Builders of small packaging, handling and assembly machines need a compact AC servo motor for positioning axes, some of them vertical. The axis must stay put when power fails. They order from a catalogue and bolt the motor to faces that their machines already have. The motor runs from an existing drive and its ready-made cables, which must be able to leave to the left or the right. Slow feeds must be smooth. The motor stands in workshop air at up to 40 °C and gets no forced cooling. The brake holds, and makes only an occasional emergency stop.

| Subject | Target or limit |
|---|---|
| Volume, cost | 5,000 a year; at most €350 each to make |
| Machine face | 80 mm bore, four M6 threads on a 100 mm circle, room for an 85 mm square flange |
| Shaft end | 14 k6 × 30 mm, plain, M5 centre thread |
| Drive | 3 × 480 V, 12 A peak; 24 V ±10 %, 1.2 A for the brake; sine-cosine feedback, 1,024 periods, absolute within a turn; thermistor input |
| Cables | M23: 8-pole power, 12-pole signal |
| Torque | 2.2 N m at standstill, 8 N m peak |
| Power, speed | 690 W at 3,000 rpm; 6,000 rpm maximum |
| Load on shaft end | 400 N across at its middle, 100 N inward |
| Bearing life under that load | 20,000 h at 3,000 rpm |
| Holding without power | 5 N m, at most 1° of free movement |
| Cogging | At most 0.1 N m |
| Size behind the machine face, connectors included | 260 long, 100 wide, 140 mm high |
| Mass | At most 6 kg |
| Protection | IP41 at the shaft, IP56 elsewhere |

---

**What the limits ask for**

1. **Load cases.** The drive's 12 A must give 8 N m, so the warm motor needs at least 8 / 12 = 0.67 N m per ampere. At 6,000 rpm its own voltage must stay well under 480 V. The brake must hold 5 N m even after its friction has fallen. The 400 N acts 15 mm ahead of the flange face.

**Everything in line behind an 85 mm flange**

2. **Order along the shaft.** Front bearing, rotor, rear bearing, brake, encoder. A brake between the bearings would stretch their span, shed dust beside the magnets and be reached only by pulling the rotor. Behind them, brake and encoder both open from the rear.

3. **The lamination stack is the body.** An aluminium tube round the stack is the usual alternative. It adds a casting or extrusion, and a joint that the heat must cross. The cost limit decides for a bare, painted stack, 64 mm long, clamped between two cast shields by four M4 screws. The body's corners are hollowed so that the M6 mounting bolts pass outside it.

**Torque without cogging**

4. **Twelve teeth, eight poles.** Ten poles would cog less, but raise the frequency at 6,000 rpm from 400 to 500 Hz, and the iron loss with it. I keep eight and deal with the cogging in the rotor. Twelve teeth and eight poles cog 24 times a turn, every 15°. Two rows of magnets offset by half of that, 7.5°, oppose each other's main ripple.

5. **Winding.** Each tooth carries 220 turns of 0.315 mm wire, and four coils in parallel make a phase. I estimate 48 V per 1,000 rpm, which is 0.79 N m/A cold and about 0.72 warm. That gives 288 V at 6,000 rpm. At 12 A it gives 0.72 × 12 = 8.6 N m before the iron saturates. At 3.2 A it gives 2.3 N m, with 3 × 3.2² × 1.8 Ω = 55 W of copper loss in a cold winding. A ring board joins the coils.

6. **Rotor.** Sixteen neodymium magnets, 3 mm thick, sit on a 36 mm steel core under a 0.5 mm aramid band. The rotor measures 43 mm in a 44 mm bore, so the air gap is 0.5 mm. At 6,000 rpm a 6.9 g magnet pulls outward with 0.0069 × 628² × 0.0195 = 53 N, which the band carries even without the glue, at 8 × 53 / (2π × 0.5 × 29.5) = 4.6 MPa of 1,000 or so.

**Carrying 400 N on a 14 mm shaft end**

7. **Bearings.** Their centres lie 9.5 and 97 mm behind the flange face. The front one therefore carries 400 × 112 / 87.5 = 512 N. A 6004, rated at about 9.4 kN, lasts (9,400 / 512)³ = 6,200 million turns, or 34,000 h at 3,000 rpm. A 6003 at about 6 kN would last 9,000 h and fail. The 6004 is fixed both ways. A 6202 at the rear floats against a wave spring, whose 70 N opposes the 100 N inward load, so that load hardly shortens the front bearing's life. An O-ring in each aluminium seat keeps the outer ring from creeping when warm.

8. **Shaft.** C45, ground. At the 14 mm shoulder the side load bends it with 400 × 15 / 269 = 22 MPa. With the fillet's notch and 8 N m of torsion it stays under 70 MPa; C45 endures about 250.

**Holding with the power off**

9. **Two friction faces.** Six springs press with 402 N in all on a lined disc of 27 mm mean radius. With friction down to 0.28, one face would hold 402 × 0.28 × 0.027 = 3.0 N m, which is too little. Two hold 6.1 N m, and 8.7 N m at 0.4. When the disc slips at 8.7 N m, the hub's key carries 1,450 N on about 1.5 × 6 mm, or 161 MPa.

10. **Release.** The 24.3 Ω coil takes 1.09 A at 26.4 V. Hot and at 21.6 V, I estimate 680 N of pull across 0.25 mm. Shims set the gap between 0.2 and 0.25 mm.

11. **Free movement.** The disc must slide on its splined hub, so some play is unavoidable. The spline gives 0.39°, the armature on its sleeves 0.26° and the key 0.17°.

**Position, leads and connectors**

12. **Encoder.** A bought 50 mm unit is drawn into a taper in the shaft by an M4 screw. A 0.3 mm spring-steel arm stops its body from turning, yields along the shaft, and has slots for aligning it to the magnets. A wall with a 13.5 mm opening keeps brake dust away.

13. **Leads.** Phase, brake and thermistor leads run over a flat on the brake, pass the wall through a rubber grommet and end in keyed plugs behind the cover. The encoder comes out without soldering.

14. **Connectors.** Fixed sockets would need a version for each side. Two bought M23 elbows that swivel, 29 mm apart, serve both.

**Water out, earth through**

15. O-rings seal the three housing joints and both connector feet. The stack relies on impregnating resin and paint. Bare joint faces, bare end laminations and the stack's welds earth every section.

**Making, at 5,000 a year**

- Shields and housings: A356, cast in gravity dies, with draft, then machined at joints and seats. The thin rear cover is pressure die-cast in A380.
- Laminations, brake disc, arm and socket holder: stamped. Armature and reaction plate: blanked, drilled and ground flat.
- Shaft, core, balance rings, brake magnet and sleeves: turned.
- Brake hub: sintered, which forms its spline in the press.
- Brake linings and lead grommet: compression moulded.
- Coil insulators and magnet spacer: moulded in PPS-GF40. Slot liners and wedges: extruded PPSU, cut to length.
- Brake springs: coiled from wire.
- Bought: encoder, receptacles, bearings, magnets, wave spring, plugs and screws.

**Assembly and service**

1. Weld the stack, insulate and wind it, solder the board, then impregnate.
2. Shrink core and balance rings on the shaft, bond and band the magnets, balance, and fit the rear bearing.
3. Fit the front bearing and rotor in the front shield. Guide the stator over the rotor on two long pins, which stop the magnets from pulling it aside.
4. Add the rear shield and tie screws.
5. Build the brake over its hub, shim and test it, and add its housing.
6. Pass the plugs through the encoder housing, screw it on and close the window with the grommet.
7. Fit elbows, encoder, socket holder, plugs and cover.

For service, the cover gives access to plugs and encoder. The brake follows once the encoder housing is off.

**Check**

- Machine face: met, 80 mm pilot, 7.5 mm holes on 100 mm. Shaft end: met, 14 k6 × 30 mm, M5. Feedback, thermistor and connectors: met, 1,024 periods, PTC, 8 and 12 poles; contact order to be checked against the drive's cables. Brake current: met, 1.09 A of 1.2 A at 26.4 V.
- 2.2 N m and 690 W: not shown at 40 °C. With some 82 W of copper loss at 145 °C, the temperature must be worked out, then tested.
- 8 N m: to be tested. Saturation leaves little margin, and must be worked out at 12 A before release.
- 6,000 rpm: voltage allows it; to be tested under load.
- Shaft load: met, under 70 MPa. Bearing life: met in fatigue, 34,000 h against 20,000 h; grease life when hot is still to be worked out.
- Holding: met, 5.8 N m at friction 0.28 and a worn gap of 0.4 mm, where the springs still press with 382 N. Free movement: 0.8° of 1° at nominal sizes; to be worked out and tested at the tolerance limits.
- Brake release: to be tested. At 0.4 mm of worn gap I expect only about 4 % more pull than spring force, so the gap needs checking in service; a hot test at 21.6 V must set when to fit thinner shims.
- Emergency stop: not shown. Heat and wear await the buyer's load inertia.
- Cogging: to be tested.
- Size: met, within 260 × 100 × 140 mm. The rearward elbow ends 235 mm behind the face, the width is 91 mm from the earth screw to the sideways elbow's cap, and the height is 126 mm over the caps.
- Cables to either side: met for plugs up to 28 mm across. The signal elbow has only 1.5° to spare when both point to the same side.
- Mass: met by estimate, 4.8 to 5.3 kg of 6 kg.
- IP41 and IP56: to be tested. The painted stack is the weak place, and the shaft has no lip seal. The stack's joints with the shields need a sealant that spares the earth path; it isn't in the model yet.
- Cost: not costed; quotes must be set against €350. The stack as body, gravity dies and bought encoder and connectors serve it.

design.py (build123d, millimetres) builds the pieces and their assembly, and ends with product, the parts list, where each made piece names the folder of its shop programs. Its other words: bodies: what moves as one, the first standing still; joins: how the copies of a body hold; joints: a tree, each at 0 in the pose drawn; after: joints that move first; holds_by: the pair that keeps a setting, or hand, or load; stops: copies that meet at the end of a range; springs: their two ends; cables: drawn only; order: each copy with the way it comes from, and how far; show: about six seconds of the product at work; stands: false if it is held, hung or bolted down; mounted: what a wall, door or bench holds; in_place: wound, tied or threaded where it sits; carries: the load of its use; yearly: how many are made in a year; spec: the ratings, loads, sizes and flows of such a product; drives: what moves each axis; tools: tool points with their payload. Part 1 of 3:

FILE: design.py
"""Three-phase servo motor, 85 mm frame, with holding brake, sine-cosine encoder and two swivelling M23 receptacles."""
from functools import cache
from math import cos, radians, sin, sqrt, tan

from build123d import *


# Pieces on the motor's axis have z along it, toward the rear, and y up. A name in _AT is a distance behind the flange face.

# Body
FRAME = 85
HALF = FRAME / 2
FLAT_END, COVE = 27, 29  # where a flat meets its flank, and where two flanks meet
EDGE_R, COVE_R = 3.5, 6
STACK_AT, REAR_SHIELD_AT, BRAKE_HOUSING_AT, ENCODER_HOUSING_AT, COVER_AT = 24, 88, 104, 148.5, 214.5
REAR_SHIELD_L = BRAKE_HOUSING_AT - REAR_SHIELD_AT
BRAKE_HOUSING_L = ENCODER_HOUSING_AT - BRAKE_HOUSING_AT
ENCODER_HOUSING_L = COVER_AT - ENCODER_HOUSING_AT
STOCK, COVER_STOCK = 1, 0.5  # on cast faces that are machined
SHIELD_DRAFT, HOUSING_DRAFT = 1, 0.75
LEAD_IN = 0.4

# Flange: IEC 60072 face, 80 j6 pilot, holes for M6 on a 100 mm circle
FLANGE_T, FLANGE_R = 11, 7
BOLT_CIRCLE, BOLT_HOLE = 100, 7.5
PILOT_D, PILOT_H = 80, 3
PILOT_FLAT, PILOT_FLAT_LEAN = 37.5, 20
NOTCH_W, NOTCH_DEPTH, NOTCH_BLEND = 10, 10, 1.5
OPENING_D = 30

# Registers, screws and pins between the body's sections
REGISTER_D, REGISTER_PLAY = 78, 0.06
SPIGOT_D = REGISTER_D - REGISTER_PLAY
CAST_SPIGOT_R = REGISTER_D / 2 + STOCK
STACK_SPIGOT_L, SPIGOT_L, SOCKET_DEPTH = 1.8, 5, 5.5
SEAL_BORE, SEAL_CORD = 75, 1.5
SEAL_ROOT_D, SEAL_GROOVE_W, SEAL_FROM_FACE = 75.7, 2.2, 1.2
TIE_R, REAR_SCREW_R = 44.5, 43.5
TIE_SCREW_L, HOUSING_SCREW_L = 90, 75
UPPER_LOBES, SIDE_LOBES = (60, 120, 240, 300), (30, 150, 210, 330)
M3_CLEAR, M4_CLEAR = 3.4, 4.5
TAP_DRILL = {2.5: 2.05, 3: 2.5, 4: 3.3, 5: 4.2}
PIN_D, PIN_SLIP, PIN_X, PIN_Y = 3, 3.1, 39, 15.5
STACK_PINS = [(PIN_X, PIN_Y), (-PIN_X, -PIN_Y)]
DOWEL = (-PIN_X, PIN_Y)
STACK_PIN_L, DOWEL_L, STACK_PIN_DEPTH, DOWEL_HOLE_DEPTH, PIN_HOLE_DEPTH = 70, 8, 3.5, 4.5, 4
PIN_DRILL, PIN_SEAT, PIN_MOUTH = 2.85, 2.98, 0.3
CAP_SINK_D, CAP_SINK_DEPTH = 6, 3.5

# Bearings: 6004 fixed, 6202 floating, both sealed and with C3 play
FRONT_BEARING, FRONT_BEARING_AT = (20, 42, 12), 3.5
REAR_BEARING, REAR_BEARING_AT = (15, 35, 11), 91.5
FRONT_BEARING_END = FRONT_BEARING_AT + FRONT_BEARING[2]
REAR_BEARING_END = REAR_BEARING_AT + REAR_BEARING[2]
FRONT_HUB_END, FRONT_RIB_Z, FRONT_WEB_Z, RIB_W = 19, 12.5, 3, 3
BORE_CLIP_GROOVE_D, BORE_CLIP_GROOVE_W = 44.5, 1.85  # DIN 472, 42 x 1.75
FRONT_SEAT_D, REAR_SEAT_D = 41.99, 35.02
# An O-ring in each seat keeps the outer ring from turning once the warm aluminium has opened
FRONT_CREEP_RING, FRONT_CREEP_GROOVE_D, FRONT_CREEP_AT = (41.5, 1.5), 44.4, 9.5
REAR_CREEP_RING, REAR_CREEP_GROOVE_D, REAR_CREEP_AT = (34.5, 1.5), 37.4, 97
SHIM_T, WAVE_H, WAVE_T = 0.5, 2, 0.4
REAR_HUB_Z, REAR_WEB_Z, REAR_BOSS_Z = 2.5, 16, 11.5
REAR_SEAT_FLOOR = REAR_BEARING_END + SHIM_T + WAVE_H - REAR_SHIELD_AT
REAR_OPENING_D = 17
FRONT_CREEP_GROOVE = [FRONT_CREEP_AT + side * SEAL_GROOVE_W / 2 for side in (-1, 1)]
REAR_CREEP_GROOVE = [REAR_CREEP_AT - REAR_SHIELD_AT + side * SEAL_GROOVE_W / 2 for side in (-1, 1)]

# Stator: 12 teeth, 220 turns of 0.315 mm wire on each, four coils in parallel a phase, in star: 48 V per 1000 rpm, 0.79 N m per A when cold
# The stack is gauged under pressure, made up to 64 +-0.25 with whole sheets and welded; brake and encoder arm bear 1 mm either way
SHEET, RING_SHEETS, ACTIVE_SHEETS = 0.5, 7, 114
ACTIVE_L = ACTIVE_SHEETS * SHEET
ACTIVE_AT = STACK_AT + RING_SHEETS * SHEET
ACTIVE_END = ACTIVE_AT + ACTIVE_L
TEETH = 12
HALF_PITCH = 180 / TEETH
TOOTH_PHASES = "UVW"  # from tooth to tooth, so that U, V, W turns the shaft clockwise as seen from its end, to IEC 60034-8
STATOR_BORE, TOOTH_W, TIP_BACK, SLOT_FLOOR = 44, 6, 23.4, 34.5
SLOT_ROOT_R, SLOT_FLOOR_R = 0.8, 1
COIL_INNER, COIL_OUTER, COIL_BEND_R, NEEDLE_LANE = 24.5, 33, 0.4, 1.6  # the winding needle passes between two coils
# Insulation for 480 V: every way from wire to iron, through the slot's mouth or over the stack's end, is 3 mm long or more
LINER_T, LINER_FROM = 0.5, 22.3
SLOT_MOUTH = NEEDLE_LANE + 2 * LINER_T
WEDGE_T, WEDGE_WING, WEDGE_PLAY, WEDGE_PROUD = 1.5, 0.6, 0.05, 0.5
INSULATOR_T, INSULATOR_D, INSULATOR_WALL_T, INSULATOR_WALL_H, INSULATOR_LIP_H = 3, 73.4, 1.1, 9.5, 6.5
POST_T, POST_W, POST_H = 3, 10.4, 7
TERMINAL_R, TERMINAL_SPREAD, TERMINAL_D, TERMINAL_L, TERMINAL_DEPTH, TERMINAL_GRIP = 34.6, 6, 1, 8, 3, 0.04
WRAP_D, WRAP_H, TAIL_W = 1.7, 1.4, 0.35
PEGS, PEG_R, PEG_D, PEG_H = (15, 135, 225), 34.3, 2, 13  # unevenly spaced, and higher than the terminal pins, so that the board goes on one way only
BOARD_D, BOARD_BORE, BOARD_T = 73, 51, 1.6
BOARD_AT = ACTIVE_END + INSULATOR_WALL_H
TAPE_BORE, TAPE_T, TAPE_W, TAPE_AT = 73.3, 0.2, 9, BOARD_AT - 4  # insulates the solder joints from the shield
TERMINAL_HOLE, PEG_HOLE, LEAD_HOLE, SENSOR_HOLE = 1.3, 2.1, 1.4, 2.5
LEAD_PAD_R, LEAD_PADS, CRIMP_D, CRIMP_L = 30.5, {"U": 90, "V": 75, "W": 105}, 2.4, 3
SENSOR_R, SENSOR_ANGLE, SENSOR_D, SENSOR_L, SENSOR_AT = 31, 120, 2.4, 7.8, 88.2

# The leads' way to the rear: both windows let their plugs through
POWER_LEAD_R, THIN_LEAD_R = 34.3, 35
PHASE_LEADS = {"U": 90, "V": 80, "W": 100}
BRAKE_LEADS, SENSOR_LEADS = (69, 74), (106, 111)
WINDOW_FROM, WINDOW_ARC, WINDOW_W = 66, 48, 7.4
SHIELD_WINDOW_R, WALL_WINDOW_R = 32.6, 32.1

# Shaft: end 14 k6 x 30 to DIN 748, centre hole DIN 332 D M5
END_D, END_L = 14, 30
CENTRE_THREAD, CENTRE_THREAD_L, CENTRE_MOUTH = 5, 12.5, 7.2
BEARING_GRIP, CORE_GRIP = 0.01, 0.04  # core and balance rings are reamed, and go on hot
# Shaft inside the motor
COLLAR_D, CORE_SEAT_D, REAR_COLLAR_D, NECK_D, HUB_SEAT_D = 25, 22, 19, 14.6, 12
SNAP_GROOVE_D, SNAP_T = 19.2, 1.2
BEARING_CLIP_GROOVE_D, HUB_CLIP_GROOVE_D, CLIP_T, GROOVE_PLAY = 14.3, 11.5, 1, 0.1  # DIN 471, 15 x 1 and 12 x 1
SHAFT_REAR = 156
TAPER_D, TAPER_L, TAPER = 8, 10, 1 / 10
TAPER_DEPTH, DRAW_THREAD_DEPTH = 11, 22.5
KEY_W, KEY_L, KEYWAY_DEPTH, KEY_AT = 4, 10, 2.5, 135.5  # DIN 6885 A

# Rotor: 8 poles
POLES, SKEW = 8, 7.5
CORE_D, MAGNET_T, MAGNET_W, MAGNET_EDGE, BAND_T = 36, 3, 12.6, 1.2, 0.5
ROTOR_L, BALANCE_D, BALANCE_T = 60, 40, 3
ROTOR_AT = ACTIVE_AT - (ROTOR_L - ACTIVE_L) / 2
ROTOR_END = ROTOR_AT + ROTOR_L
SPACER_D, SPACER_T, SPACER_PLAY, FINGER_L, FINGER_H = 41.6, 1, 0.04, 10, 1.6
MAGNET_L = (ROTOR_L - SPACER_T) / 2

# Brake: 6 springs of 67 N, 2 faces at 27 mm: 8.7 N m at the lining's friction of 0.4, and still 6.1 N m at 0.28
# At 145 C and on 21.6 V the coil pulls 680 N across 0.25 mm, and still releases when wear has opened the gap to 0.4 mm
BRAKE_AT, BRAKE_D, BRAKE_L, BRAKE_BORE, BRAKE_EDGE = 108, 73, 21, 22, 0.3
BRAKE_RECESS_D = BRAKE_D + 0.08
COIL_GROOVE_IN, COIL_GROOVE_OUT, COIL_GROOVE_DEPTH = 38, 58, 16
BRAKE_R, BRAKE_SCREW_L = 32.75, 40
BRAKE_MOUNTS, BRAKE_FLATS, BRAKE_SPRINGS = (30, 150, 270), (90, 210, 330), range(0, 360, 60)
BRAKE_FLAT, PLATE_FLAT = 32, 30  # the leads pass over the upper flat; the other two keep the pull even
BRAKE_EXIT, BRAKE_EXIT_W, BRAKE_EXIT_DEPTH = 72, 4, 10
AIR_GAP, GAP_SHIM_T, GAP_SHIM_BORE, GAP_SHIM_D = 0.2, 0.3, 3.1, 5  # shims in steps of 0.05 under the sleeves set the gap to between 0.2 and 0.25
SPRING_D, SPRING_WIRE, SPRING_FITTED, SPRING_FREE, SPRING_COILS = 5.2, 1, 13, 16.9, 8
POCKET_D, SPRING_POCKET_DEPTH, SLEEVE_POCKET_DEPTH = 5.5, SPRING_FITTED - AIR_GAP, 2.5
ARMATURE_T, ARMATURE_BORE, ARMATURE_HOLE, PLATE_T, PLATE_BORE, SINK_D = 4.8, 23, 5.6, 2.8, 36, 6.72
DISC_D, DISC_T, LINING_BORE, LINING_T = 59, 2.5, 49, 1.5
SLEEVE_D, SLEEVE_BORE, SLEEVE_EDGE = 5.45, 3.2, 0.3
POLE_FACE_AT = BRAKE_AT + BRAKE_L
ARMATURE_AT = POLE_FACE_AT + AIR_GAP
LINING_AT = ARMATURE_AT + ARMATURE_T
PLATE_AT = LINING_AT + DISC_T + 2 * LINING_T
SLEEVE_AT = POLE_FACE_AT - SLEEVE_POCKET_DEPTH + GAP_SHIM_T
SLEEVE_L = PLATE_AT - SLEEVE_AT
HUB_AT, HUB_L, HUB_KEYWAY_TO, HUB_LEAD_IN = 130, 11, 7.8, 0.7
# Spline with straight flanks; with the key's and the armature's play the held shaft has 0.8 degrees of lost motion
SPLINE_TEETH, SPLINE_D, SPLINE_ANGLE, SPLINE_PLAY = 16, 20.6, 30, 0.03
HUB_ROOT_D, HUB_TIP_D, DISC_BORE, DISC_ROOT_D = 19.2, 21.8, 19.5, 22.2

# Encoder and its arm
WALL_T = 4.5
WALL_Z = WALL_T - SPIGOT_L
WALL_OPENING_D, WALL_BOSS_Z, BOSS_ROOT_R = 13.5, 3, 35.2
WALL_BOSS_AT = ENCODER_HOUSING_AT + WALL_BOSS_Z
ENCODER_AT, ENCODER_D, ENCODER_L = 158, 50, 30
# The arm's ring is held on two raised pads, square to its legs, and flexes clear of the encoder: under 20 N and 300 MPa for 1 mm along the shaft
ENCODER_SCREW_R, ENCODER_SCREWS, ENCODER_PAD_D, ENCODER_PAD_H = 16, (90, 270), 6, 1.5
DRAW_SCREW_AT = 180
ARM_T, ARM_BEND_R, ARM_W, ARM_RING_D, ARM_BORE, ARM_HOLE = 0.3, 1.2, 14, 41, 22, 2.8
ARM_STEP_X, ARM_SCREW_R, ARM_TIP_X, ARM_SLOT_L = 24, 30.5, 34.5, 8
ARM_AT = ENCODER_AT - ENCODER_PAD_H - ARM_T
ARM_DROP = ARM_AT - WALL_BOSS_AT
BOSS_W, BOSS_SEAT_D = 8.5, 12
EARTH_BOSS_R, EARTH_BOSS_ANGLE = ARM_SCREW_R, 152
LUG_T, LUG_L, LUG_CRIMP_Z, LUG_HEADING, LOCK_WASHER_T = 0.8, 11, 1.7, 45, 0.4
GROMMET_SQUEEZE, GROMMET_LEAD_R = 0.9, 33.3
COVER_T, COVER_INSET, COVER_NOTCH_W = 2.5, 0.9, 8.4
PRY_W, PRY_H, PRY_FROM, PRY_Y = 8, 1, 39.2, 12  # notches for a screwdriver's blade, outside the seal

# Keyed, latching plugs behind the cover, as (width, height, pitch); their sockets pass through a receptacle's neck
PHASE_PLUG, BRAKE_PLUG, ENCODER_PLUG, SENSOR_PLUG = (9.4, 3.8, 3), (6.4, 3.8, 3), (11, 4.4, 2), (4.6, 3, 2)
PLUG_L, PLUG_DEPTH, PLUG_PLAY, PLUG_KEY, SOCKET_WALL, LATCH_H, LATCH_Z = 13, 7, 0.1, 0.5, 0.9, 0.35, 3
SOCKET_R, SOCKET_Z, ENCODER_SOCKET_ANGLE, SENSOR_SOCKET_ANGLE = 16.5, 22, 115, 172  # on the encoder's board
HOLDER_AT, HOLDER_T, HOLDER_IN, HOLDER_OUT, HOLDER_FROM, HOLDER_TO = 190, 1.5, 26, 37.1, 9, 74
HOLDER_R, PHASE_SOCKET_ANGLE, BRAKE_SOCKET_ANGLE = 31.4, 24, 62
RIB_R, RIB_ANGLE, RIB_THREAD_L = 33.3, 44, 6
LINE_SOCKET_L, LINE_SOCKET_PROUD, SOCKET_EAR = 17, 4, 0.8

# Receptacles: M23 x 1 on a 25 mm foot, z up from the pad and x along the barrel
PAD_W, PAD_L, PAD_Y = 30.5, 57.5, 42.7
POWER_AT, SIGNAL_AT = 162, 191
PORT_D, PORT_WALL = 16, 9
FOOT_W, FOOT_T, FOOT_H, FOOT_HOLES = 25, 2.4, 10, 19.8
NECK_OUT_D, SWIVEL_D, SWIVEL_BORE = 24.5, 19, 15
BARREL_D, BARREL_Z, BARREL_END, HEEL_R = 25.2, 26.8, 22, 13.2
THREAD_D, THREAD_FROM, MOUTH_X = 23, 23.8, 42
BACK_FLAT_DEPTH, BACK_FLAT_END = 1.4, 14  # a sloping flat along the hood's back
DRIVER_GROOVE_D, DRIVER_GROOVE_Y = 6.4, 11.7  # lets a driver past the barrel to the foot's screws
HOOD_BORE, INSERT_D, INSERT_X, INSERT_L = 15.4, 19, 16, 16
KEY_RIB_W, KEY_RIB_H = 2, 1  # clocks the insert and the mating plug
CONTACT_X, CONTACT_L, EARTH_CONTACT_L = 20, 20, 21.5  # each crimp lies 4 mm deep in a cavity of its own; earth makes first and breaks last
CAP_D, CAP_L, CAP_RIM_D, CAP_RIM_L, CAP_FLOOR, CAP_GRIP = 25.1, 20.2, 27.8, 4, 1.5, 0.4
BUNDLE_D, BUNDLE_WALL, BUNDLE_L = 7.2, 0.5, 4  # the sleeve that holds a port's leads together
POWER_RANGE, SIGNAL_RANGE = (-206.5, 26.5), (-91.5, 116.5)  # each swivels until it meets the other, as that one stands

# On the outside of the encoder housing
EARTH_Y, EARTH_AT, EARTH_SEAT_X, EARTH_SEAT_D, SADDLE_H = 19.5, 197, 41.6, 7, 2.6
LABEL_W, LABEL_L, LABEL_R, LABEL_T, LABEL_X, LABEL_AT = 6.8, 22, 0.8, 0.1, -19.4, 194.5


def polar(r, angle):
    return r * cos(radians(angle)), r * sin(radians(angle))


def around(r, angles):
    return [polar(r, a) for a in angles]


def level(z):
    return Plane.XY.offset(z)


def outline(points, plane=Plane.XY):
    """A closed outline through (u, v) corners; a third number rounds that corner."""
    with BuildSketch() as flat:
        Polygon(*[p[:2] for p in points], align=None)
        for u, v, radius in (p for p in points if len(p) == 3):
            fillet(flat.vertices().sort_by_distance((u, v, 0))[0], radius)
    face = flat.face()
    return plane * (face if face.normal_at().Z > 0 else -face)


def half_section(*points):
    """Half of a round piece's section, as (radius, z) corners."""
    return outline(points, Plane.XZ)


def sleeve_section(bore, outside, z0, z1, edge=0):
    """Half section of a ring, with its four edges chamfered by edge."""
    a, b = bore / 2, outside / 2
    if not edge:
        return half_section((a, z0), (b, z0), (b, z1), (a, z1))
    return half_section((a + edge, z0), (b - edge, z0), (b, z0 + edge), (b, z1 - edge), (b - edge, z1), (a + edge, z1), (a, z1 - edge), (a, z0 + edge))


def drilled(d, depth, mouth=0, opened=None):
    """A hole that goes down from z = 0 and ends in a 140 degree point; opened = (size, length) taps or reams it."""
    with BuildPart() as hole:
        top = opened[0] if opened else d
        wall = [(top / 2, -opened[1]), (d / 2, -opened[1])] if opened else []
        entry = [(top / 2 + mouth, 0), (top / 2, -mouth)] if mouth else [(top / 2, 0)]
        revolve(half_section((0, 0), *entry, *wall, (d / 2, -depth), (0, -depth - d / 2 * tan(radians(20)))), Axis.Z)
    return hole.part


def reamed_for_pin(depth):
    return drilled(PIN_DRILL, depth + 0.5, PIN_MOUTH, opened=(PIN_SEAT, depth))


def from_front(points, z):
    """Places for holes that are drilled rearward from the face at z."""
    return [Location((x, y, z), (180, 0, 0)) for x, y in points]


def from_rear(points, z):
    return [Location((x, y, z)) for x, y in points]


def turned_by(points, angle):
    c, s = polar(1, angle)
    return [(p[0] * c - p[1] * s, p[0] * s + p[1] * c, *p[2:]) for p in points]


def body_corners(inset=0):
    """The body's section: a square whose corners are hollowed to clear the mounting bolts."""
    flat, end, cove = HALF - inset, FLAT_END - inset, COVE - inset
    corner = [(flat, end, EDGE_R - inset), (cove, cove, COVE_R + inset), (end, flat, EDGE_R - inset)]
    return [p for angle in range(0, 360, 90) for p in turned_by(corner, angle)]


def window(r, z, width=WINDOW_W):
    """The curved slot through which the leads pass a wall."""
    with BuildSketch(level(z)) as slot:
        SlotArc(Edge.make_circle(r, start_angle=WINDOW_FROM, end_angle=WINDOW_FROM + WINDOW_ARC), width)
    return slot.sketch


def pockets(hub, wall, top, floor, ribs, bosses=()):
    """The rounded pockets between a shield's ribs, from its hub's radius to its wall's."""
    with BuildPart() as room:
        with BuildSketch(level(top)) as plan:
            Circle(wall)
            Circle(hub, mode=Mode.SUBTRACT)
            for angle in ribs:
                with Locations(polar((hub + wall) / 2, angle)):
                    Rectangle(wall - hub + 2, 2 * RIB_W + 1.5 if angle in bosses else RIB_W, rotation=angle, mode=Mode.SUBTRACT)
            fillet(plan.vertices(), 2.5)
        extrude(amount=floor - top, taper=2.5)
        fillet(room.edges().filter_by_position(Axis.Z, floor - 0.01, floor + 0.01), 1.5)
    return room.part


def spigot_cut(face, way):
    """What the lathe takes off a joint face and its sealed spigot, which points along way."""
    r, root = SPIGOT_D / 2, SEAL_ROOT_D / 2
    a, b = SEAL_FROM_FACE, SEAL_FROM_FACE + SEAL_GROOVE_W
    corners = [(60, 0), (r, 0), (r, a), (root, a), (root, b), (r, b), (r, SPIGOT_L - LEAD_IN), (r - 2 * LEAD_IN, SPIGOT_L + LEAD_IN), (60, SPIGOT_L + LEAD_IN)]
    return half_section(*[(radius, face + way * z) for radius, z in corners])


def socket_cut(face, way):
    """What the lathe takes off a joint face and its register bore, which goes in along way."""
    r = REGISTER_D / 2
    corners = [(60, 0), (r + LEAD_IN, 0), (r, 2 * LEAD_IN), (r, SOCKET_DEPTH), (30, SOCKET_DEPTH), (30, -1), (60, -1)]
    return half_section(*[(radius, face + way * z) for radius, z in corners])


def stack_spigot_cut(face, way):
    """What the lathe takes off a shield's face and the short spigot that enters the ring laminations."""
    r = SPIGOT_D / 2
    corners = [(60, 0), (r, 0), (r, STACK_SPIGOT_L - LEAD_IN), (r - 2 * LEAD_IN, STACK_SPIGOT_L + LEAD_IN), (60, STACK_SPIGOT_L + LEAD_IN)]
    return half_section(*[(radius, face + way * z) for radius, z in corners])


# ---------------------------------------------------------------- castings

@cache
def front_shield_casting():
    spigot_end = STACK_AT + STACK_SPIGOT_L
    with BuildPart() as casting:
        with BuildSketch(level(FLANGE_T)):
            RectangleRounded(FRAME, FRAME, FLANGE_R)
        extrude(amount=-FLANGE_T - STOCK, taper=SHIELD_DRAFT)
        extrude(outline(body_corners(), level(FLANGE_T)), amount=STACK_AT + STOCK - FLANGE_T, taper=SHIELD_DRAFT)
        revolve(half_section((0, -PILOT_H), (PILOT_D / 2 + STOCK, -PILOT_H), (PILOT_D / 2 + STOCK + 0.1, -STOCK), (0, -STOCK)), Axis.Z)
        revolve(half_section((0, STACK_AT), (CAST_SPIGOT_R + 0.2, STACK_AT), (CAST_SPIGOT_R + 0.1, spigot_end), (0, spigot_end)), Axis.Z)
        # Flats on the pilot let a key past it to the tie screws
        lean = (PILOT_H - STOCK) * tan(radians(PILOT_FLAT_LEAN))
        for angle in UPPER_LOBES:
            flat = half_section((PILOT_FLAT, -PILOT_H), (PILOT_FLAT + lean, -STOCK), (45, -STOCK), (45, -PILOT_H)).rotate(Axis.Z, angle)
            extrude(flat, amount=18, both=True, mode=Mode.SUBTRACT)
        # Notches for the tie screws' heads
        for x, y in around(TIE_R, UPPER_LOBES):
            with BuildSketch(level(-STOCK)):
                with Locations((x, y * (1 + 5 / abs(y)))):
                    SlotCenterToCenter(10, NOTCH_W + 0.2, rotation=90)
            extrude(amount=NOTCH_DEPTH + STOCK, taper=2, mode=Mode.SUBTRACT)
            outer_corner = ((abs(x) + NOTCH_W / 2) * x / abs(x), HALF * y / abs(y), NOTCH_DEPTH / 2)
            fillet(casting.edges().sort_by_distance(outer_corner)[0], NOTCH_BLEND)
        # Recess, low ring, groove and boss in the pilot's face
        revolve(half_section((0, -PILOT_H), (33.2, -PILOT_H), (32.7, -1.6, 0.8), (26.2, -1.6, 0.5), (25.6, -2.4), (23.1, -2.4),
                             (22.5, 1, 0.8), (19.3, 1, 0.8), (18.8, -2.2), (14, -2.2), (13.7, FRONT_BEARING_AT + STOCK), (0, FRONT_BEARING_AT + STOCK)),
                Axis.Z, mode=Mode.SUBTRACT)
        # Bearing hub and room for the coil ends
        revolve(half_section((0, FRONT_BEARING_AT + STOCK), (19.5, FRONT_BEARING_AT + STOCK, 1.5), (20, FRONT_HUB_END), (24, FRONT_HUB_END), (24.3, FRONT_RIB_Z),
                             (37, FRONT_RIB_Z), (37.4, spigot_end), (0, spigot_end)), Axis.Z, mode=Mode.SUBTRACT)
        add(pockets(24.3, 37, FRONT_RIB_Z, FRONT_WEB_Z, [22.5 + 45 * k for k in range(8)]), mode=Mode.SUBTRACT)
    return casting.part


@cache
def make_front_shield():
    r, seat = PILOT_D / 2, FRONT_SEAT_D / 2
    groove, groove_end = BORE_CLIP_GROOVE_D / 2, FRONT_BEARING_END + BORE_CLIP_GROOVE_W
    with BuildPart() as shield:
        add(front_shield_casting())
        revolve(half_section((60, 0), (r, 0), (r, LEAD_IN - PILOT_H), (r - 2 * LEAD_IN, -PILOT_H - LEAD_IN), (60, -PILOT_H - LEAD_IN)), Axis.Z, mode=Mode.SUBTRACT)
        revolve(stack_spigot_cut(STACK_AT, 1), Axis.Z, mode=Mode.SUBTRACT)
        revolve(half_section((0, -PILOT_H), (OPENING_D / 2, -PILOT_H), (OPENING_D / 2, FRONT_BEARING_AT), (seat, FRONT_BEARING_AT), (seat, FRONT_BEARING_END),
                             (groove, FRONT_BEARING_END), (groove, groove_end), (seat, groove_end), (seat, FRONT_HUB_END - LEAD_IN),
                             (seat + LEAD_IN, FRONT_HUB_END), (0, FRONT_HUB_END)), Axis.Z, mode=Mode.SUBTRACT)
        revolve(sleeve_section(FRONT_BEARING[1] - 1, FRONT_CREEP_GROOVE_D, *FRONT_CREEP_GROOVE), Axis.Z, mode=Mode.SUBTRACT)
        with PolarLocations(BOLT_CIRCLE / 2, 4, 45):
            Hole(BOLT_HOLE / 2)
        with Locations(around(TIE_R, UPPER_LOBES)):
            Hole(M4_CLEAR / 2)
        with Locations(from_rear(STACK_PINS, STACK_AT)):
            add(reamed_for_pin(STACK_PIN_DEPTH), mode=Mode.SUBTRACT)
    return shield.part


@cache
def rear_shield_casting():
    end = REAR_SHIELD_L + SPIGOT_L
    with BuildPart() as casting:
        extrude(outline(body_corners(), level(-STOCK)), amount=REAR_SHIELD_L + 2 * STOCK, taper=SHIELD_DRAFT)
        revolve(half_section((0, -STACK_SPIGOT_L), (CAST_SPIGOT_R + 0.1, -STACK_SPIGOT_L), (CAST_SPIGOT_R + 0.2, 0), (CAST_SPIGOT_R + 0.2, REAR_SHIELD_L), (CAST_SPIGOT_R, end), (0, end)), Axis.Z)
        # Bearing hub and room for the coil ends and the board; ribs, the wide ones to carry the brake
        revolve(half_section((0, -STACK_SPIGOT_L), (37.55, -STACK_SPIGOT_L), (37.25, REAR_BOSS_Z), (21.4, REAR_BOSS_Z), (21, REAR_HUB_Z), (16.5, REAR_HUB_Z),
                             (16, REAR_SEAT_FLOOR - STOCK, 1.5), (7.5, REAR_SEAT_FLOOR - STOCK), (7.2, end), (0, end)), Axis.Z, mode=Mode.SUBTRACT)
        add(pockets(21.4, 37.25, REAR_BOSS_Z, REAR_WEB_Z, (*BRAKE_MOUNTS, 210, 330), BRAKE_MOUNTS), mode=Mode.SUBTRACT)
        extrude(window(SHIELD_WINDOW_R, REAR_WEB_Z - 1, WINDOW_W + 0.1), amount=SPIGOT_L + 1, taper=3, mode=Mode.SUBTRACT)
    return casting.part


@cache
def make_rear_shield():
    seat, brake_face = REAR_SEAT_D / 2, BRAKE_AT - REAR_SHIELD_AT
    with BuildPart() as shield:
        add(rear_shield_casting())
        revolve(stack_spigot_cut(0, -1), Axis.Z, mode=Mode.SUBTRACT)
        revolve(spigot_cut(REAR_SHIELD_L, 1), Axis.Z, mode=Mode.SUBTRACT)
        revolve(half_section((0, REAR_HUB_Z), (seat + LEAD_IN, REAR_HUB_Z), (seat, REAR_HUB_Z + LEAD_IN), (seat, REAR_SEAT_FLOOR), (REAR_OPENING_D / 2, REAR_SEAT_FLOOR),
                             (REAR_OPENING_D / 2, brake_face), (BRAKE_RECESS_D / 2, brake_face), (BRAKE_RECESS_D / 2, brake_face + 2), (0, brake_face + 2)), Axis.Z, mode=Mode.SUBTRACT)
        revolve(sleeve_section(REAR_BEARING[1] - 1, REAR_CREEP_GROOVE_D, *REAR_CREEP_GROOVE), Axis.Z, mode=Mode.SUBTRACT)
        with Locations(around(TIE_R, UPPER_LOBES)):
            Hole(4 / 2)
        with Locations(around(REAR_SCREW_R, SIDE_LOBES), around(BRAKE_R, BRAKE_MOUNTS)):
            Hole(3 / 2)
        with Locations(from_front(STACK_PINS, 0)):
            add(drilled(PIN_SLIP, PIN_HOLE_DEPTH, PIN_MOUTH), mode=Mode.SUBTRACT)
        with Locations(from_rear([DOWEL], REAR_SHIELD_L)):
            add(reamed_for_pin(DOWEL_HOLE_DEPTH), mode=Mode.SUBTRACT)
    return shield.part


@cache
def brake_housing_casting():
    with BuildPart() as casting:
        extrude(outline(body_corners(), level(-STOCK)), amount=BRAKE_HOUSING_L + 2 * STOCK, taper=HOUSING_DRAFT)
        revolve(half_section((0, -STOCK), (38, -STOCK), (37.5, BRAKE_HOUSING_L / 2), (38, BRAKE_HOUSING_L + STOCK), (0, BRAKE_HOUSING_L + STOCK)), Axis.Z, mode=Mode.SUBTRACT)
    return casting.part


HOUSING_THREAD_L, COVER_THREAD_L, EARTH_THREAD_L, FOOT_THREAD_L, FOOT_DRILL_L = 10.5, 7, 6.3, 4.4, 5.2


@cache
def make_brake_housing():
    with BuildPart() as housing:
        add(brake_housing_casting())
        revolve(socket_cut(0, 1), Axis.Z, mode=Mode.SUBTRACT)
        revolve(socket_cut(BRAKE_HOUSING_L, -1), Axis.Z, mode=Mode.SUBTRACT)
        with Locations(from_rear(around(REAR_SCREW_R, SIDE_LOBES), BRAKE_HOUSING_L)):
            CounterBoreHole(M3_CLEAR / 2, CAP_SINK_D / 2, CAP_SINK_DEPTH)
        with Locations(from_rear(around(REAR_SCREW_R, UPPER_LOBES), BRAKE_HOUSING_L)):
            add(drilled(TAP_DRILL[4], HOUSING_THREAD_L + 2.5, opened=(4, HOUSING_THREAD_L)), mode=Mode.SUBTRACT)
        with Locations(from_front([DOWEL], 0)):
            add(drilled(PIN_SLIP, PIN_HOLE_DEPTH, PIN_MOUTH), mode=Mode.SUBTRACT)
        with Locations(from_rear([DOWEL], BRAKE_HOUSING_L)):
            add(reamed_for_pin(DOWEL_HOLE_DEPTH), mode=Mode.SUBTRACT)
    return housing.part


WALL_BOSSES = [(ARM_SCREW_R, 0), (ARM_SCREW_R, 180), (EARTH_BOSS_R, EARTH_BOSS_ANGLE)]
PORTS = [POWER_AT - ENCODER_HOUSING_AT, SIGNAL_AT - ENCODER_HOUSING_AT]
FOOT_SCREWS = [(x * FOOT_HOLES / 2, y * FOOT_HOLES / 2) for x in (-1, 1) for y in (-1, 1)]


@cache
def encoder_housing_casting():
    end = ENCODER_HOUSING_L + STOCK
    with BuildPart() as casting:
        extrude(outline(body_corners(), level(-STOCK)), amount=ENCODER_HOUSING_L + 2 * STOCK, taper=HOUSING_DRAFT)
        revolve(half_section((0, -SPIGOT_L), (CAST_SPIGOT_R, -SPIGOT_L), (CAST_SPIGOT_R + 0.2, 0), (0, 0)), Axis.Z)
        # Pad for the receptacles
        with BuildSketch(level(-STOCK)):
            with Locations((0, PAD_Y + STOCK + 0.8)):
                Rectangle(PAD_W + 0.6, 6, align=(Align.CENTER, Align.MAX))
        extrude(amount=PAD_L + STOCK, taper=HOUSING_DRAFT)
        # Room for the encoder, behind a wall that keeps brake dust out
        revolve(half_section((0, -SPIGOT_L), (WALL_OPENING_D / 2, -SPIGOT_L), (WALL_OPENING_D / 2 + 0.3, WALL_Z), (36.8, WALL_Z, 0.8), (37.7, end), (0, end)), Axis.Z, mode=Mode.SUBTRACT)
        with BuildSketch(level(WALL_Z - STOCK)):
            for r, angle in WALL_BOSSES:
                with Locations(polar((r + BOSS_ROOT_R) / 2, angle)):
                    SlotCenterToCenter(BOSS_ROOT_R - r, BOSS_W, rotation=angle)
        extrude(amount=WALL_BOSS_Z - WALL_Z + 2 * STOCK, taper=4)
        # Rib that carries the socket holder
        with BuildSketch(level(WALL_Z - 0.4)):
            with Locations(polar(RIB_R + 2, RIB_ANGLE)):
                SlotCenterToCenter(4, BOSS_W, rotation=RIB_ANGLE)
        extrude(amount=HOLDER_AT - ENCODER_HOUSING_AT - WALL_Z + 0.4, taper=1)
        extrude(window(WALL_WINDOW_R, WALL_Z), amount=-WALL_T, taper=4, mode=Mode.SUBTRACT)
    return casting.part


@cache
def make_encoder_housing():
    top = Plane((0, PAD_Y, 0), x_dir=(-1, 0, 0), z_dir=(0, 1, 0))
    side = Plane((EARTH_SEAT_X, EARTH_Y, EARTH_AT - ENCODER_HOUSING_AT), z_dir=(1, 0, 0))
    with BuildPart() as housing:
        add(encoder_housing_casting())
        revolve(spigot_cut(0, -1), Axis.Z, mode=Mode.SUBTRACT)
        revolve(socket_cut(ENCODER_HOUSING_L, -1), Axis.Z, mode=Mode.SUBTRACT)
        with BuildSketch(top):
            Rectangle(2 * PAD_W, 3 * PAD_L)
        extrude(amount=3, mode=Mode.SUBTRACT)
        with BuildSketch(top):
            with Locations([(0, port) for port in PORTS]):
                Circle(PORT_D / 2)
        extrude(amount=-PORT_WALL, mode=Mode.SUBTRACT)
        # The feet's screws stand outside their O-rings, so their holes are blind
        with Locations([top.location * Pos(x, port + y) for port in PORTS for x, y in FOOT_SCREWS]):
            add(drilled(TAP_DRILL[3], FOOT_DRILL_L, opened=(3, FOOT_THREAD_L)), mode=Mode.SUBTRACT)
        with Locations(around(REAR_SCREW_R, UPPER_LOBES)):
            Hole(M4_CLEAR / 2)
        # Seats for the torque arm and the earth lug
        with BuildSketch(level(WALL_BOSS_Z)):
            with Locations([polar(*boss) for boss in WALL_BOSSES]):
                Circle(BOSS_SEAT_D / 2)
        extrude(amount=2 * STOCK, mode=Mode.SUBTRACT)
        with Locations([polar(*boss) for boss in WALL_BOSSES]):
            Hole(3 / 2)
        with Locations(from_rear([polar(RIB_R, RIB_ANGLE)], HOLDER_AT - ENCODER_HOUSING_AT)):
            add(drilled(TAP_DRILL[3], RIB_THREAD_L + 1.5, opened=(3, RIB_THREAD_L)), mode=Mode.SUBTRACT)
        with Locations(from_rear(around(REAR_SCREW_R, SIDE_LOBES), ENCODER_HOUSING_L)):
            add(drilled(TAP_DRILL[3], COVER_THREAD_L + 2, opened=(3, COVER_THREAD_L)), mode=Mode.SUBTRACT)
        with Locations(from_front([DOWEL], 0)):
            add(drilled(PIN_SLIP, PIN_HOLE_DEPTH, PIN_MOUTH), mode=Mode.SUBTRACT)
        # Bare seat and thread for the outer earth screw
        with BuildSketch(side):
            Circle(EARTH_SEAT_D / 2)
        extrude(amount=2, mode=Mode.SUBTRACT)
        with Locations(side):
            add(drilled(TAP_DRILL[3], EARTH_THREAD_L + 1, opened=(3, EARTH_THREAD_L)), mode=Mode.SUBTRACT)
    return housing.part


def pry_notches():
    with BuildSketch(level(-COVER_STOCK)) as notches:
        with Locations([(side * (PRY_FROM + PRY_W / 2), side * PRY_Y) for side in (-1, 1)]):
            RectangleRounded(PRY_W, PRY_W, 1)
    return notches.sketch


@cache
def rear_cover_casting():
    with BuildPart() as casting:
        with BuildSketch(level(-COVER_STOCK)):
            add(outline(body_corners(COVER_INSET)))
            for angle in UPPER_LOBES:
                with Locations(polar(REAR_SCREW_R + 5, angle)):
                    SlotCenterToCenter(10, COVER_NOTCH_W, rotation=angle, mode=Mode.SUBTRACT)
        extrude(amount=COVER_T + COVER_STOCK, taper=3)
        revolve(half_section((32, 0), (32, -COVER_STOCK), (35.4, -COVER_STOCK, 1), (35.8, -SPIGOT_L), (39.3, -SPIGOT_L), (39.5, -COVER_STOCK), (38, -COVER_STOCK), (38, 0)), Axis.Z)
        extrude(pry_notches(), amount=COVER_STOCK + PRY_H, taper=5, mode=Mode.SUBTRACT)
    return casting.part


@cache
def make_rear_cover():
    with BuildPart() as cover:
        add(rear_cover_casting())
        revolve(spigot_cut(0, -1), Axis.Z, mode=Mode.SUBTRACT)
        with Locations(around(REAR_SCREW_R, SIDE_LOBES)):
            Hole(M3_CLEAR / 2)
    return cover.part


# ---------------------------------------------------------------- stator

def behind_tip(distance, y):
    """The point of a slot's lower half that lies y beside its middle, at that distance behind the tooth's tip."""
    c, s = polar(1, HALF_PITCH)
    return (TIP_BACK + distance - y * s) / c, -y


def both_halves(lower):
    return lower + [(p[0], -p[1], *p[2:]) for p in reversed(lower)]


def slot_corners():
    """One slot, about the x axis, from the lower side of its mouth round to the upper."""
    c, s = polar(1, HALF_PITCH)
    root = turned_by([(TIP_BACK, TOOTH_W / 2, SLOT_ROOT_R)], -HALF_PITCH)[0]
    floor = (SLOT_FLOOR, (TOOTH_W / 2 - SLOT_FLOOR * s) / c, SLOT_FLOOR_R)
    return both_halves([(STATOR_BORE / 2 - 1, -SLOT_MOUTH / 2), behind_tip(0, SLOT_MOUTH / 2), root, floor])


def stack_holes():
    return [(p, M4_CLEAR) for p in around(TIE_R, UPPER_LOBES)] + [(p, PIN_SLIP) for p in STACK_PINS]


@cache
def make_stator_lamination():
    with BuildPart() as sheet:
        with BuildSketch():
            add(outline(body_corners()))
            Circle(STATOR_BORE / 2, mode=Mode.SUBTRACT)
            with PolarLocations(0, TEETH):
                add(outline(slot_corners()), mode=Mode.SUBTRACT)
            for place, d in stack_holes():
                with Locations(place):
                    Circle(d / 2, mode=Mode.SUBTRACT)
        extrude(amount=SHEET)
    return sheet.part


@cache
def make_ring_lamination():
    with BuildPart() as sheet:
        with BuildSketch():
            add(outline(body_corners()))
            Circle(REGISTER_D / 2, mode=Mode.SUBTRACT)
            for place, d in stack_holes():
                with Locations(place):
                    Circle(d / 2, mode=Mode.SUBTRACT)
        extrude(amount=SHEET)
    return sheet.part


WOUND_L = ACTIVE_L + 2 * INSULATOR_T
LINER_L, WEDGE_L = WOUND_L - 2 * COIL_BEND_R, WOUND_L + 2 * WEDGE_PROUD
TOOTH_ANGLES = [HALF_PITCH * (2 * k + 1) for k in range(TEETH)]
TERMINALS = around(TERMINAL_R, [tooth + side * TERMINAL_SPREAD for tooth in TOOTH_ANGLES for side in (-1, 1)])


def liner_corners(inset):
    """The liner's run from the slot's mouth, round the tooth's tip and along the slot's wall, inset from the iron."""
    c, s = polar(1, HALF_PITCH)
    mouth, flank, floor_x = SLOT_MOUTH / 2 - inset, TOOTH_W / 2 + inset, SLOT_FLOOR - inset
    root = turned_by([(TIP_BACK + inset, flank, SLOT_ROOT_R - inset)], -HALF_PITCH)[0]
    return both_halves([(LINER_FROM, -mouth), behind_tip(inset, mouth), root, (floor_x, (flank - floor_x * s) / c, SLOT_FLOOR_R - inset)])


@cache
def make_slot_liner():
    with BuildPart() as liner:
        extrude(outline(liner_corners(0) + liner_corners(LINER_T)[::-1]), amount=LINER_L)
    return liner.part


@cache
def make_slot_wedge():
    """It shuts the slot's mouth and parts the slot's two phases; its wings lock behind the liner's lips."""
    half, under, over = WEDGE_T / 2, LINER_T + WEDGE_PLAY, COIL_INNER - TIP_BACK - WEDGE_PLAY
    square = (over - under) * sin(radians(HALF_PITCH))
    wing = [behind_tip(under, half), behind_tip(under, half + WEDGE_WING), behind_tip(over, half + WEDGE_WING + square), behind_tip(over, half)]
    with BuildPart() as wedge:
        extrude(outline(both_halves([(LINER_FROM, -half), *wing, (SLOT_FLOOR - LINER_T, -half)])), amount=WEDGE_L)
    return wedge.part


@cache
def make_coil_insulator():
    r, t = INSULATOR_D / 2, INSULATOR_WALL_T
    with BuildPart() as insulator:
        with BuildSketch():
            Circle(r)
            Circle(STATOR_BORE / 2 + 0.2, mode=Mode.SUBTRACT)
            with PolarLocations(0, TEETH):
                add(outline(slot_corners()), mode=Mode.SUBTRACT)
        extrude(amount=INSULATOR_T)
        revolve(half_section((r - t, INSULATOR_T), (r, INSULATOR_T), (r - 0.08, INSULATOR_WALL_H), (r - t + 0.08, INSULATOR_WALL_H)), Axis.Z)
        with BuildSketch(level(INSULATOR_T)):
            with PolarLocations(TIP_BACK - 0.6, TEETH, HALF_PITCH):
                Rectangle(1.1, 8.6)
        extrude(amount=INSULATOR_LIP_H - INSULATOR_T, taper=1)
        # Behind each coil a post holds its two terminal pins; three posts carry the board's pegs
        with BuildSketch(level(INSULATOR_T)):
            with PolarLocations(COIL_OUTER + 0.1 + POST_T / 2, TEETH, HALF_PITCH):
                Rectangle(POST_T, POST_W)
        extrude(amount=POST_H - INSULATOR_T, taper=1)
        with Locations(from_rear(TERMINALS, POST_H)):
            Cylinder((TERMINAL_D - TERMINAL_GRIP) / 2, TERMINAL_DEPTH, align=(Align.CENTER, Align.CENTER, Align.MAX), mode=Mode.SUBTRACT)
        with Locations(around(PEG_R, PEGS)):
            add(board_peg())
    return insulator.part


def board_peg():
    r = PEG_D / 2
    with BuildPart() as peg:
        revolve(half_section((0, POST_H), (r + 0.04, POST_H), (r - 0.03, PEG_H - 0.8), (r - 0.45, PEG_H), (0, PEG_H)), Axis.Z)
    return peg.part


@cache
def make_terminal_pin():
    r = TERMINAL_D / 2
    with BuildPart() as pin:
        revolve(half_section((0, 0), (r - 0.2, 0), (r, 0.3), (r, TERMINAL_L - 0.5), (r - 0.3, TERMINAL_L), (0, TERMINAL_L)), Axis.Z)
    return pin.part


@cache
def make_coil():
    """Round a tooth that lies along x; z = 0 is the middle of the stack."""
    def across(x, build):
        with BuildSketch(Plane.YZ.offset(x)) as turn:
            RectangleRounded(TOOTH_W + 2 * (LINER_T + build), WOUND_L + 2 * build, COIL_BEND_R + build)
        return turn.sketch

    build = lambda x: x * tan(radians(HALF_PITCH)) - NEEDLE_LANE / 2 - TOOTH_W / 2 - LINER_T
    pins, post_top = around(TERMINAL_R, (-TERMINAL_SPREAD, TERMINAL_SPREAD)), level(ACTIVE_L / 2 + POST_H + 0.05)
    with BuildPart() as coil:
        loft([across(x, build(x)) for x in (COIL_INNER, COIL_OUTER)], ruled=True)
        extrude(across(COIL_INNER, 0), amount=COIL_OUTER - COIL_INNER, mode=Mode.SUBTRACT)
        # Start and finish, which the needle wraps round the terminal pins
        with BuildSketch(post_top):
            with Locations([(COIL_OUTER + 0.2, y) for _, y in pins]):
                Rectangle(1.2, TAIL_W)
        extrude(amount=TAIL_W)
        with BuildSketch(post_top):
            with Locations(pins):
                Circle(WRAP_D / 2)
                Circle(TERMINAL_D / 2 + 0.02, mode=Mode.SUBTRACT)
        extrude(amount=WRAP_H)
    return coil.part


@cache
def make_winding_board():
    holes = [(TERMINALS, TERMINAL_HOLE), (around(PEG_R, PEGS), PEG_HOLE), (around(LEAD_PAD_R, LEAD_PADS.values()), LEAD_HOLE), ([polar(SENSOR_R, SENSOR_ANGLE)], SENSOR_HOLE)]
    with BuildPart() as board:
        with BuildSketch():
            Circle(BOARD_D / 2)
            Circle(BOARD_BORE / 2, mode=Mode.SUBTRACT)
            for places, d in holes:
                with Locations(places):
                    Circle(d / 2, mode=Mode.SUBTRACT)
        extrude(amount=BOARD_T)
    return board.part


@cache
def make_lead_terminal():
    """z = 0 is the board's face; the barrel grips the lead's strands and its insulation."""
    r, tip = LEAD_HOLE / 2 - 0.1, -BOARD_T - 0.6
    with BuildPart() as terminal:
        revolve(half_section((0, tip), (r - 0.2, tip), (r, tip + 0.3), (r, 0), (CRIMP_D / 2, 0), (CRIMP_D / 2, CRIMP_L), (0, CRIMP_L)), Axis.Z)
    return terminal.part


@cache
def make_thermistor():
    r = SENSOR_D / 2
    with BuildPart() as bead:
        revolve(half_section((0, 0), (r, 0, r - 0.1), (r, SENSOR_L), (0, SENSOR_L)), Axis.Z)
    return bead.part


# ---------------------------------------------------------------- rotor

CORE_SEAT_AT, CORE_SEAT_END = ROTOR_AT - BALANCE_T, ROTOR_END + BALANCE_T
HUB_END = HUB_AT + HUB_L
JOURNAL_END = REAR_BEARING_END + 3
SHAFT_GROOVES = [(SNAP_GROOVE_D, FRONT_BEARING_AT - SNAP_T - GROOVE_PLAY, FRONT_BEARING_AT),
                 (BEARING_CLIP_GROOVE_D, REAR_BEARING_END, REAR_BEARING_END + CLIP_T + GROOVE_PLAY),
                 (HUB_CLIP_GROOVE_D, HUB_END, HUB_END + CLIP_T + GROOVE_PLAY)]
FRONT_JOURNAL_D, REAR_JOURNAL_D = FRONT_BEARING[0] + BEARING_GRIP, REAR_BEARING[0] + BEARING_GRIP
CORE_JOURNAL_D, HUB_JOURNAL_D = CORE_SEAT_D + CORE_GRIP, HUB_SEAT_D - 0.02
END_FILLET, SHAFT_CHAMFER = 0.8, 0.5

@cache
def make_shaft():
    c = SHAFT_CHAMFER
    end, front, collar, core, stop, rear, neck, hub = (d / 2 for d in (END_D, FRONT_JOURNAL_D, COLLAR_D, CORE_JOURNAL_D, REAR_COLLAR_D, REAR_JOURNAL_D, NECK_D, HUB_JOURNAL_D))
    mouth = (CENTRE_MOUTH - CENTRE_THREAD) / 2
    with BuildPart() as shaft:
        revolve(half_section((0, -END_L), (end - c, -END_L), (end, c - END_L), (end, 0, END_FILLET), (front - c, 0), (front, c), (front, FRONT_BEARING_END),
                             (collar, FRONT_BEARING_END), (collar, CORE_SEAT_AT), (core, CORE_SEAT_AT), (core, CORE_SEAT_END), (core - c, CORE_SEAT_END + c),
                             (stop, CORE_SEAT_END + c), (stop, REAR_BEARING_AT), (rear, REAR_BEARING_AT), (rear, JOURNAL_END), (neck, JOURNAL_END + 1),
                             (neck, HUB_AT), (hub, HUB_AT), (hub, SHAFT_REAR - c), (hub - c, SHAFT_REAR), (0, SHAFT_REAR)), Axis.Z)
        for d, z0, z1 in SHAFT_GROOVES:
            revolve(sleeve_section(d, COLLAR_D, z0, z1), Axis.Z, mode=Mode.SUBTRACT)
        # Centre hole
        with Locations(from_front([(0, 0)], -END_L)):
            add(drilled(TAP_DRILL[5], CENTRE_THREAD_L + 3.5, opened=(CENTRE_THREAD, CENTRE_THREAD_L)), mode=Mode.SUBTRACT)
        revolve(half_section((0, -END_L), (CENTRE_MOUTH / 2, -END_L), (CENTRE_THREAD / 2, mouth / tan(radians(30)) - END_L), (0, mouth / tan(radians(30)) - END_L)), Axis.Z, mode=Mode.SUBTRACT)
        # Taper socket and draw thread for the encoder
        floor = SHAFT_REAR - TAPER_DEPTH
        revolve(half_section((0, SHAFT_REAR), (TAPER_D / 2, SHAFT_REAR), ((TAPER_D - TAPER * TAPER_DEPTH) / 2, floor), (0, floor)), Axis.Z, mode=Mode.SUBTRACT)
        with Locations(from_rear([(0, 0)], SHAFT_REAR)):
            add(drilled(TAP_DRILL[4], DRAW_THREAD_DEPTH + 2.5, opened=(4, DRAW_THREAD_DEPTH)), mode=Mode.SUBTRACT)
        # Keyway for the brake hub
        with BuildSketch(Plane((HUB_SEAT_D / 2 - KEYWAY_DEPTH, 0, KEY_AT), x_dir=(0, 0, 1), z_dir=(1, 0, 0))):
            SlotOverall(KEY_L, KEY_W)
        extrude(amount=KEY_W, mode=Mode.SUBTRACT)
    return shaft.part


@cache
def make_rotor_core():
    with BuildPart() as core:
        revolve(sleeve_section(CORE_SEAT_D, CORE_D, 0, ROTOR_L, LEAD_IN), Axis.Z)
    return core.part


@cache
def make_balance_ring():
    with BuildPart() as ring:
        revolve(sleeve_section(CORE_SEAT_D, BALANCE_D, 0, BALANCE_T, LEAD_IN), Axis.Z)
    return ring.part


@cache
def make_magnet():
    r, w = CORE_D / 2, MAGNET_W / 2
    foot = sqrt(r * r - w * w)
    with BuildPart() as magnet:  # crowned against cogging
        with BuildSketch():
            with BuildLine():
                ThreePointArc((foot, -w), (r, 0), (foot, w))
                Line((foot, w), (foot + MAGNET_EDGE, w))
                ThreePointArc((foot + MAGNET_EDGE, w), (r + MAGNET_T, 0), (foot + MAGNET_EDGE, -w))
                Line((foot + MAGNET_EDGE, -w), (foot, -w))
            make_face()
        extrude(amount=MAGNET_L, dir=(0, 0, 1))
    return magnet.part


@cache
def make_magnet_spacer():
    """A ring between the two rows; its fingers set the magnets' pitch, and the step from one row to the other."""
    between, foot = 180 / POLES, CORE_D / 2 + 0.1
    half = (foot * sin(radians(between)) - MAGNET_W / 2) / cos(radians(between)) - SPACER_PLAY
    flare = FINGER_H * tan(radians(between - 3))
    finger = [(foot, -half), (foot + FINGER_H, -half - flare), (foot + FINGER_H, half + flare), (foot, half)]
    with BuildPart() as spacer:
        revolve(sleeve_section(CORE_D + 2 * SPACER_PLAY, SPACER_D, 0, SPACER_T), Axis.Z)
        for face, turn in ((Plane((0, 0, 0), x_dir=(1, 0, 0), z_dir=(0, 0, -1)), 0), (level(SPACER_T), SKEW)):
            with BuildSketch(face):
                with PolarLocations(0, POLES, between + turn):
                    add(outline(finger))
            extrude(amount=FINGER_L, taper=0.6)
    return spacer.part


@cache
def make_rotor_band():
    bore = CORE_D + 2 * MAGNET_T
    return make_ring(bore, bore + 2 * BAND_T, ROTOR_L)


# ---------------------------------------------------------------- brake

def flatted_rim(flat):
    """The brake's outline, with three flats that far from the axis."""
    with BuildSketch() as rim:
        Circle(BRAKE_D / 2)
        with PolarLocations(flat, len(BRAKE_FLATS), BRAKE_FLATS[0]):
            Rectangle(BRAKE_D, BRAKE_D, align=(Align.MIN, Align.CENTER), mode=Mode.SUBTRACT)
    return rim.sketch


@cache
def make_brake_magnet():
    with BuildPart() as pot:
        revolve(sleeve_section(BRAKE_BORE, BRAKE_D, 0, BRAKE_L, BRAKE_EDGE), Axis.Z)
        with PolarLocations(BRAKE_FLAT, len(BRAKE_FLATS), BRAKE_FLATS[0]):
            Box(BRAKE_D, BRAKE_D, BRAKE_L, align=(Align.MIN, Align.CENTER, Align.MIN), mode=Mode.SUBTRACT)
        revolve(sleeve_section(COIL_GROOVE_IN, COIL_GROOVE_OUT, BRAKE_L - COIL_GROOVE_DEPTH, BRAKE_L), Axis.Z, mode=Mode.SUBTRACT)
        with Locations(from_rear(around(BRAKE_R, BRAKE_SPRINGS), BRAKE_L)):
            Hole(POCKET_D / 2, SPRING_POCKET_DEPTH)
        # Pockets that centre the sleeves and keep their shims
        with Locations(from_rear(around(BRAKE_R, BRAKE_MOUNTS), BRAKE_L)):
            CounterBoreHole(M3_CLEAR / 2, POCKET_D / 2, SLEEVE_POCKET_DEPTH)
        # Way out for the coil's leads
        with BuildSketch(level(BRAKE_L)):
            with Locations(polar(BRAKE_R - 1, BRAKE_EXIT)):
                Rectangle(11, BRAKE_EXIT_W, rotation=BRAKE_EXIT)
        extrude(amount=-BRAKE_EXIT_DEPTH, mode=Mode.SUBTRACT)
    return pot.part


@cache
def make_brake_coil():
    return make_ring(COIL_GROOVE_IN + 0.2, COIL_GROOVE_OUT - 0.2, COIL_GROOVE_DEPTH - 0.5)


@cache
def make_armature():
    with BuildPart() as armature:
        extrude(flatted_rim(BRAKE_FLAT), amount=ARMATURE_T)
        Hole(ARMATURE_BORE / 2)
        with Locations(around(BRAKE_R, BRAKE_MOUNTS)):
            Hole(ARMATURE_HOLE / 2)
    return armature.part


@cache
def make_reaction_plate():
    with BuildPart() as plate:
        extrude(flatted_rim(PLATE_FLAT), amount=PLATE_T)
        Hole(PLATE_BORE / 2)
        with Locations(from_rear(around(BRAKE_R, BRAKE_MOUNTS), PLATE_T)):
            CounterSinkHole(M3_CLEAR / 2, SINK_D / 2, counter_sink_angle=90)
    return plate.part


def spline(inner, outer, play=0):
    """The hub's section from one diameter to the other, or with play the disc's hole."""
    half = lambda d: SPLINE_D / 2 * sin(radians(90 / SPLINE_TEETH)) + (SPLINE_D - d) / 2 * tan(radians(SPLINE_ANGLE)) + play / cos(radians(SPLINE_ANGLE))
    sunk = inner - 0.4
    with BuildSketch() as section:
        Circle(inner / 2)
        with PolarLocations(0, SPLINE_TEETH):
            add(outline(both_halves([(sunk / 2, -half(sunk)), (outer / 2, -half(outer))])))
    return section.sketch


@cache
def make_brake_disc():
    with BuildPart() as disc:
        with BuildSketch():
            Circle(DISC_D / 2)
            add(spline(DISC_BORE, DISC_ROOT_D, SPLINE_PLAY), mode=Mode.SUBTRACT)
        extrude(amount=DISC_T)
    return disc.part


@cache
def make_brake_lining():
    with BuildPart() as lining:
        revolve(half_section((LINING_BORE / 2, 0), (DISC_D / 2, 0), (DISC_D / 2 - 0.1, LINING_T), (LINING_BORE / 2 + 0.1, LINING_T)), Axis.Z)
    return lining.part


def hub_bore():
    with BuildSketch() as bore:
        Circle(HUB_SEAT_D / 2)
        Rectangle(HUB_KEYWAY_TO, KEY_W + 0.02, align=(Align.MIN, Align.CENTER))
    return bore.sketch


@cache
def make_brake_hub():
    bore, tip, c = HUB_SEAT_D / 2 + 0.2, HUB_TIP_D / 2 - 0.2, HUB_LEAD_IN
    with BuildPart() as hub:
        extrude(spline(HUB_ROOT_D, HUB_TIP_D), amount=HUB_L)
        extrude(hub_bore(), amount=HUB_L, mode=Mode.SUBTRACT)
        # Lead-ins for the disc and for the shaft at both ends, each ending in a narrow land
        for end, way in ((0, 1), (HUB_L, -1)):
            revolve(half_section((tip - c, end), (tip + 1, end), (tip + 1, end + way * c), (tip, end + way * c)), Axis.Z, mode=Mode.SUBTRACT)
            revolve(half_section((0, end), (bore + LEAD_IN, end), (bore, end + way * LEAD_IN), (0, end + way * LEAD_IN)), Axis.Z, mode=Mode.SUBTRACT)
    return hub.part


@cache
def make_brake_sleeve():
    with BuildPart() as sleeve:
        r, c = SLEEVE_D / 2, SLEEVE_EDGE
        revolve(half_section((SLEEVE_BORE / 2, 0), (r - c, 0), (r, c), (r, SLEEVE_L - c), (r - c, SLEEVE_L), (SLEEVE_BORE / 2, SLEEVE_L)), Axis.Z)
    return sleeve.part


@cache
def make_brake_spring():
    return make_ring(SPRING_D - 2 * SPRING_WIRE, SPRING_D, SPRING_FITTED)
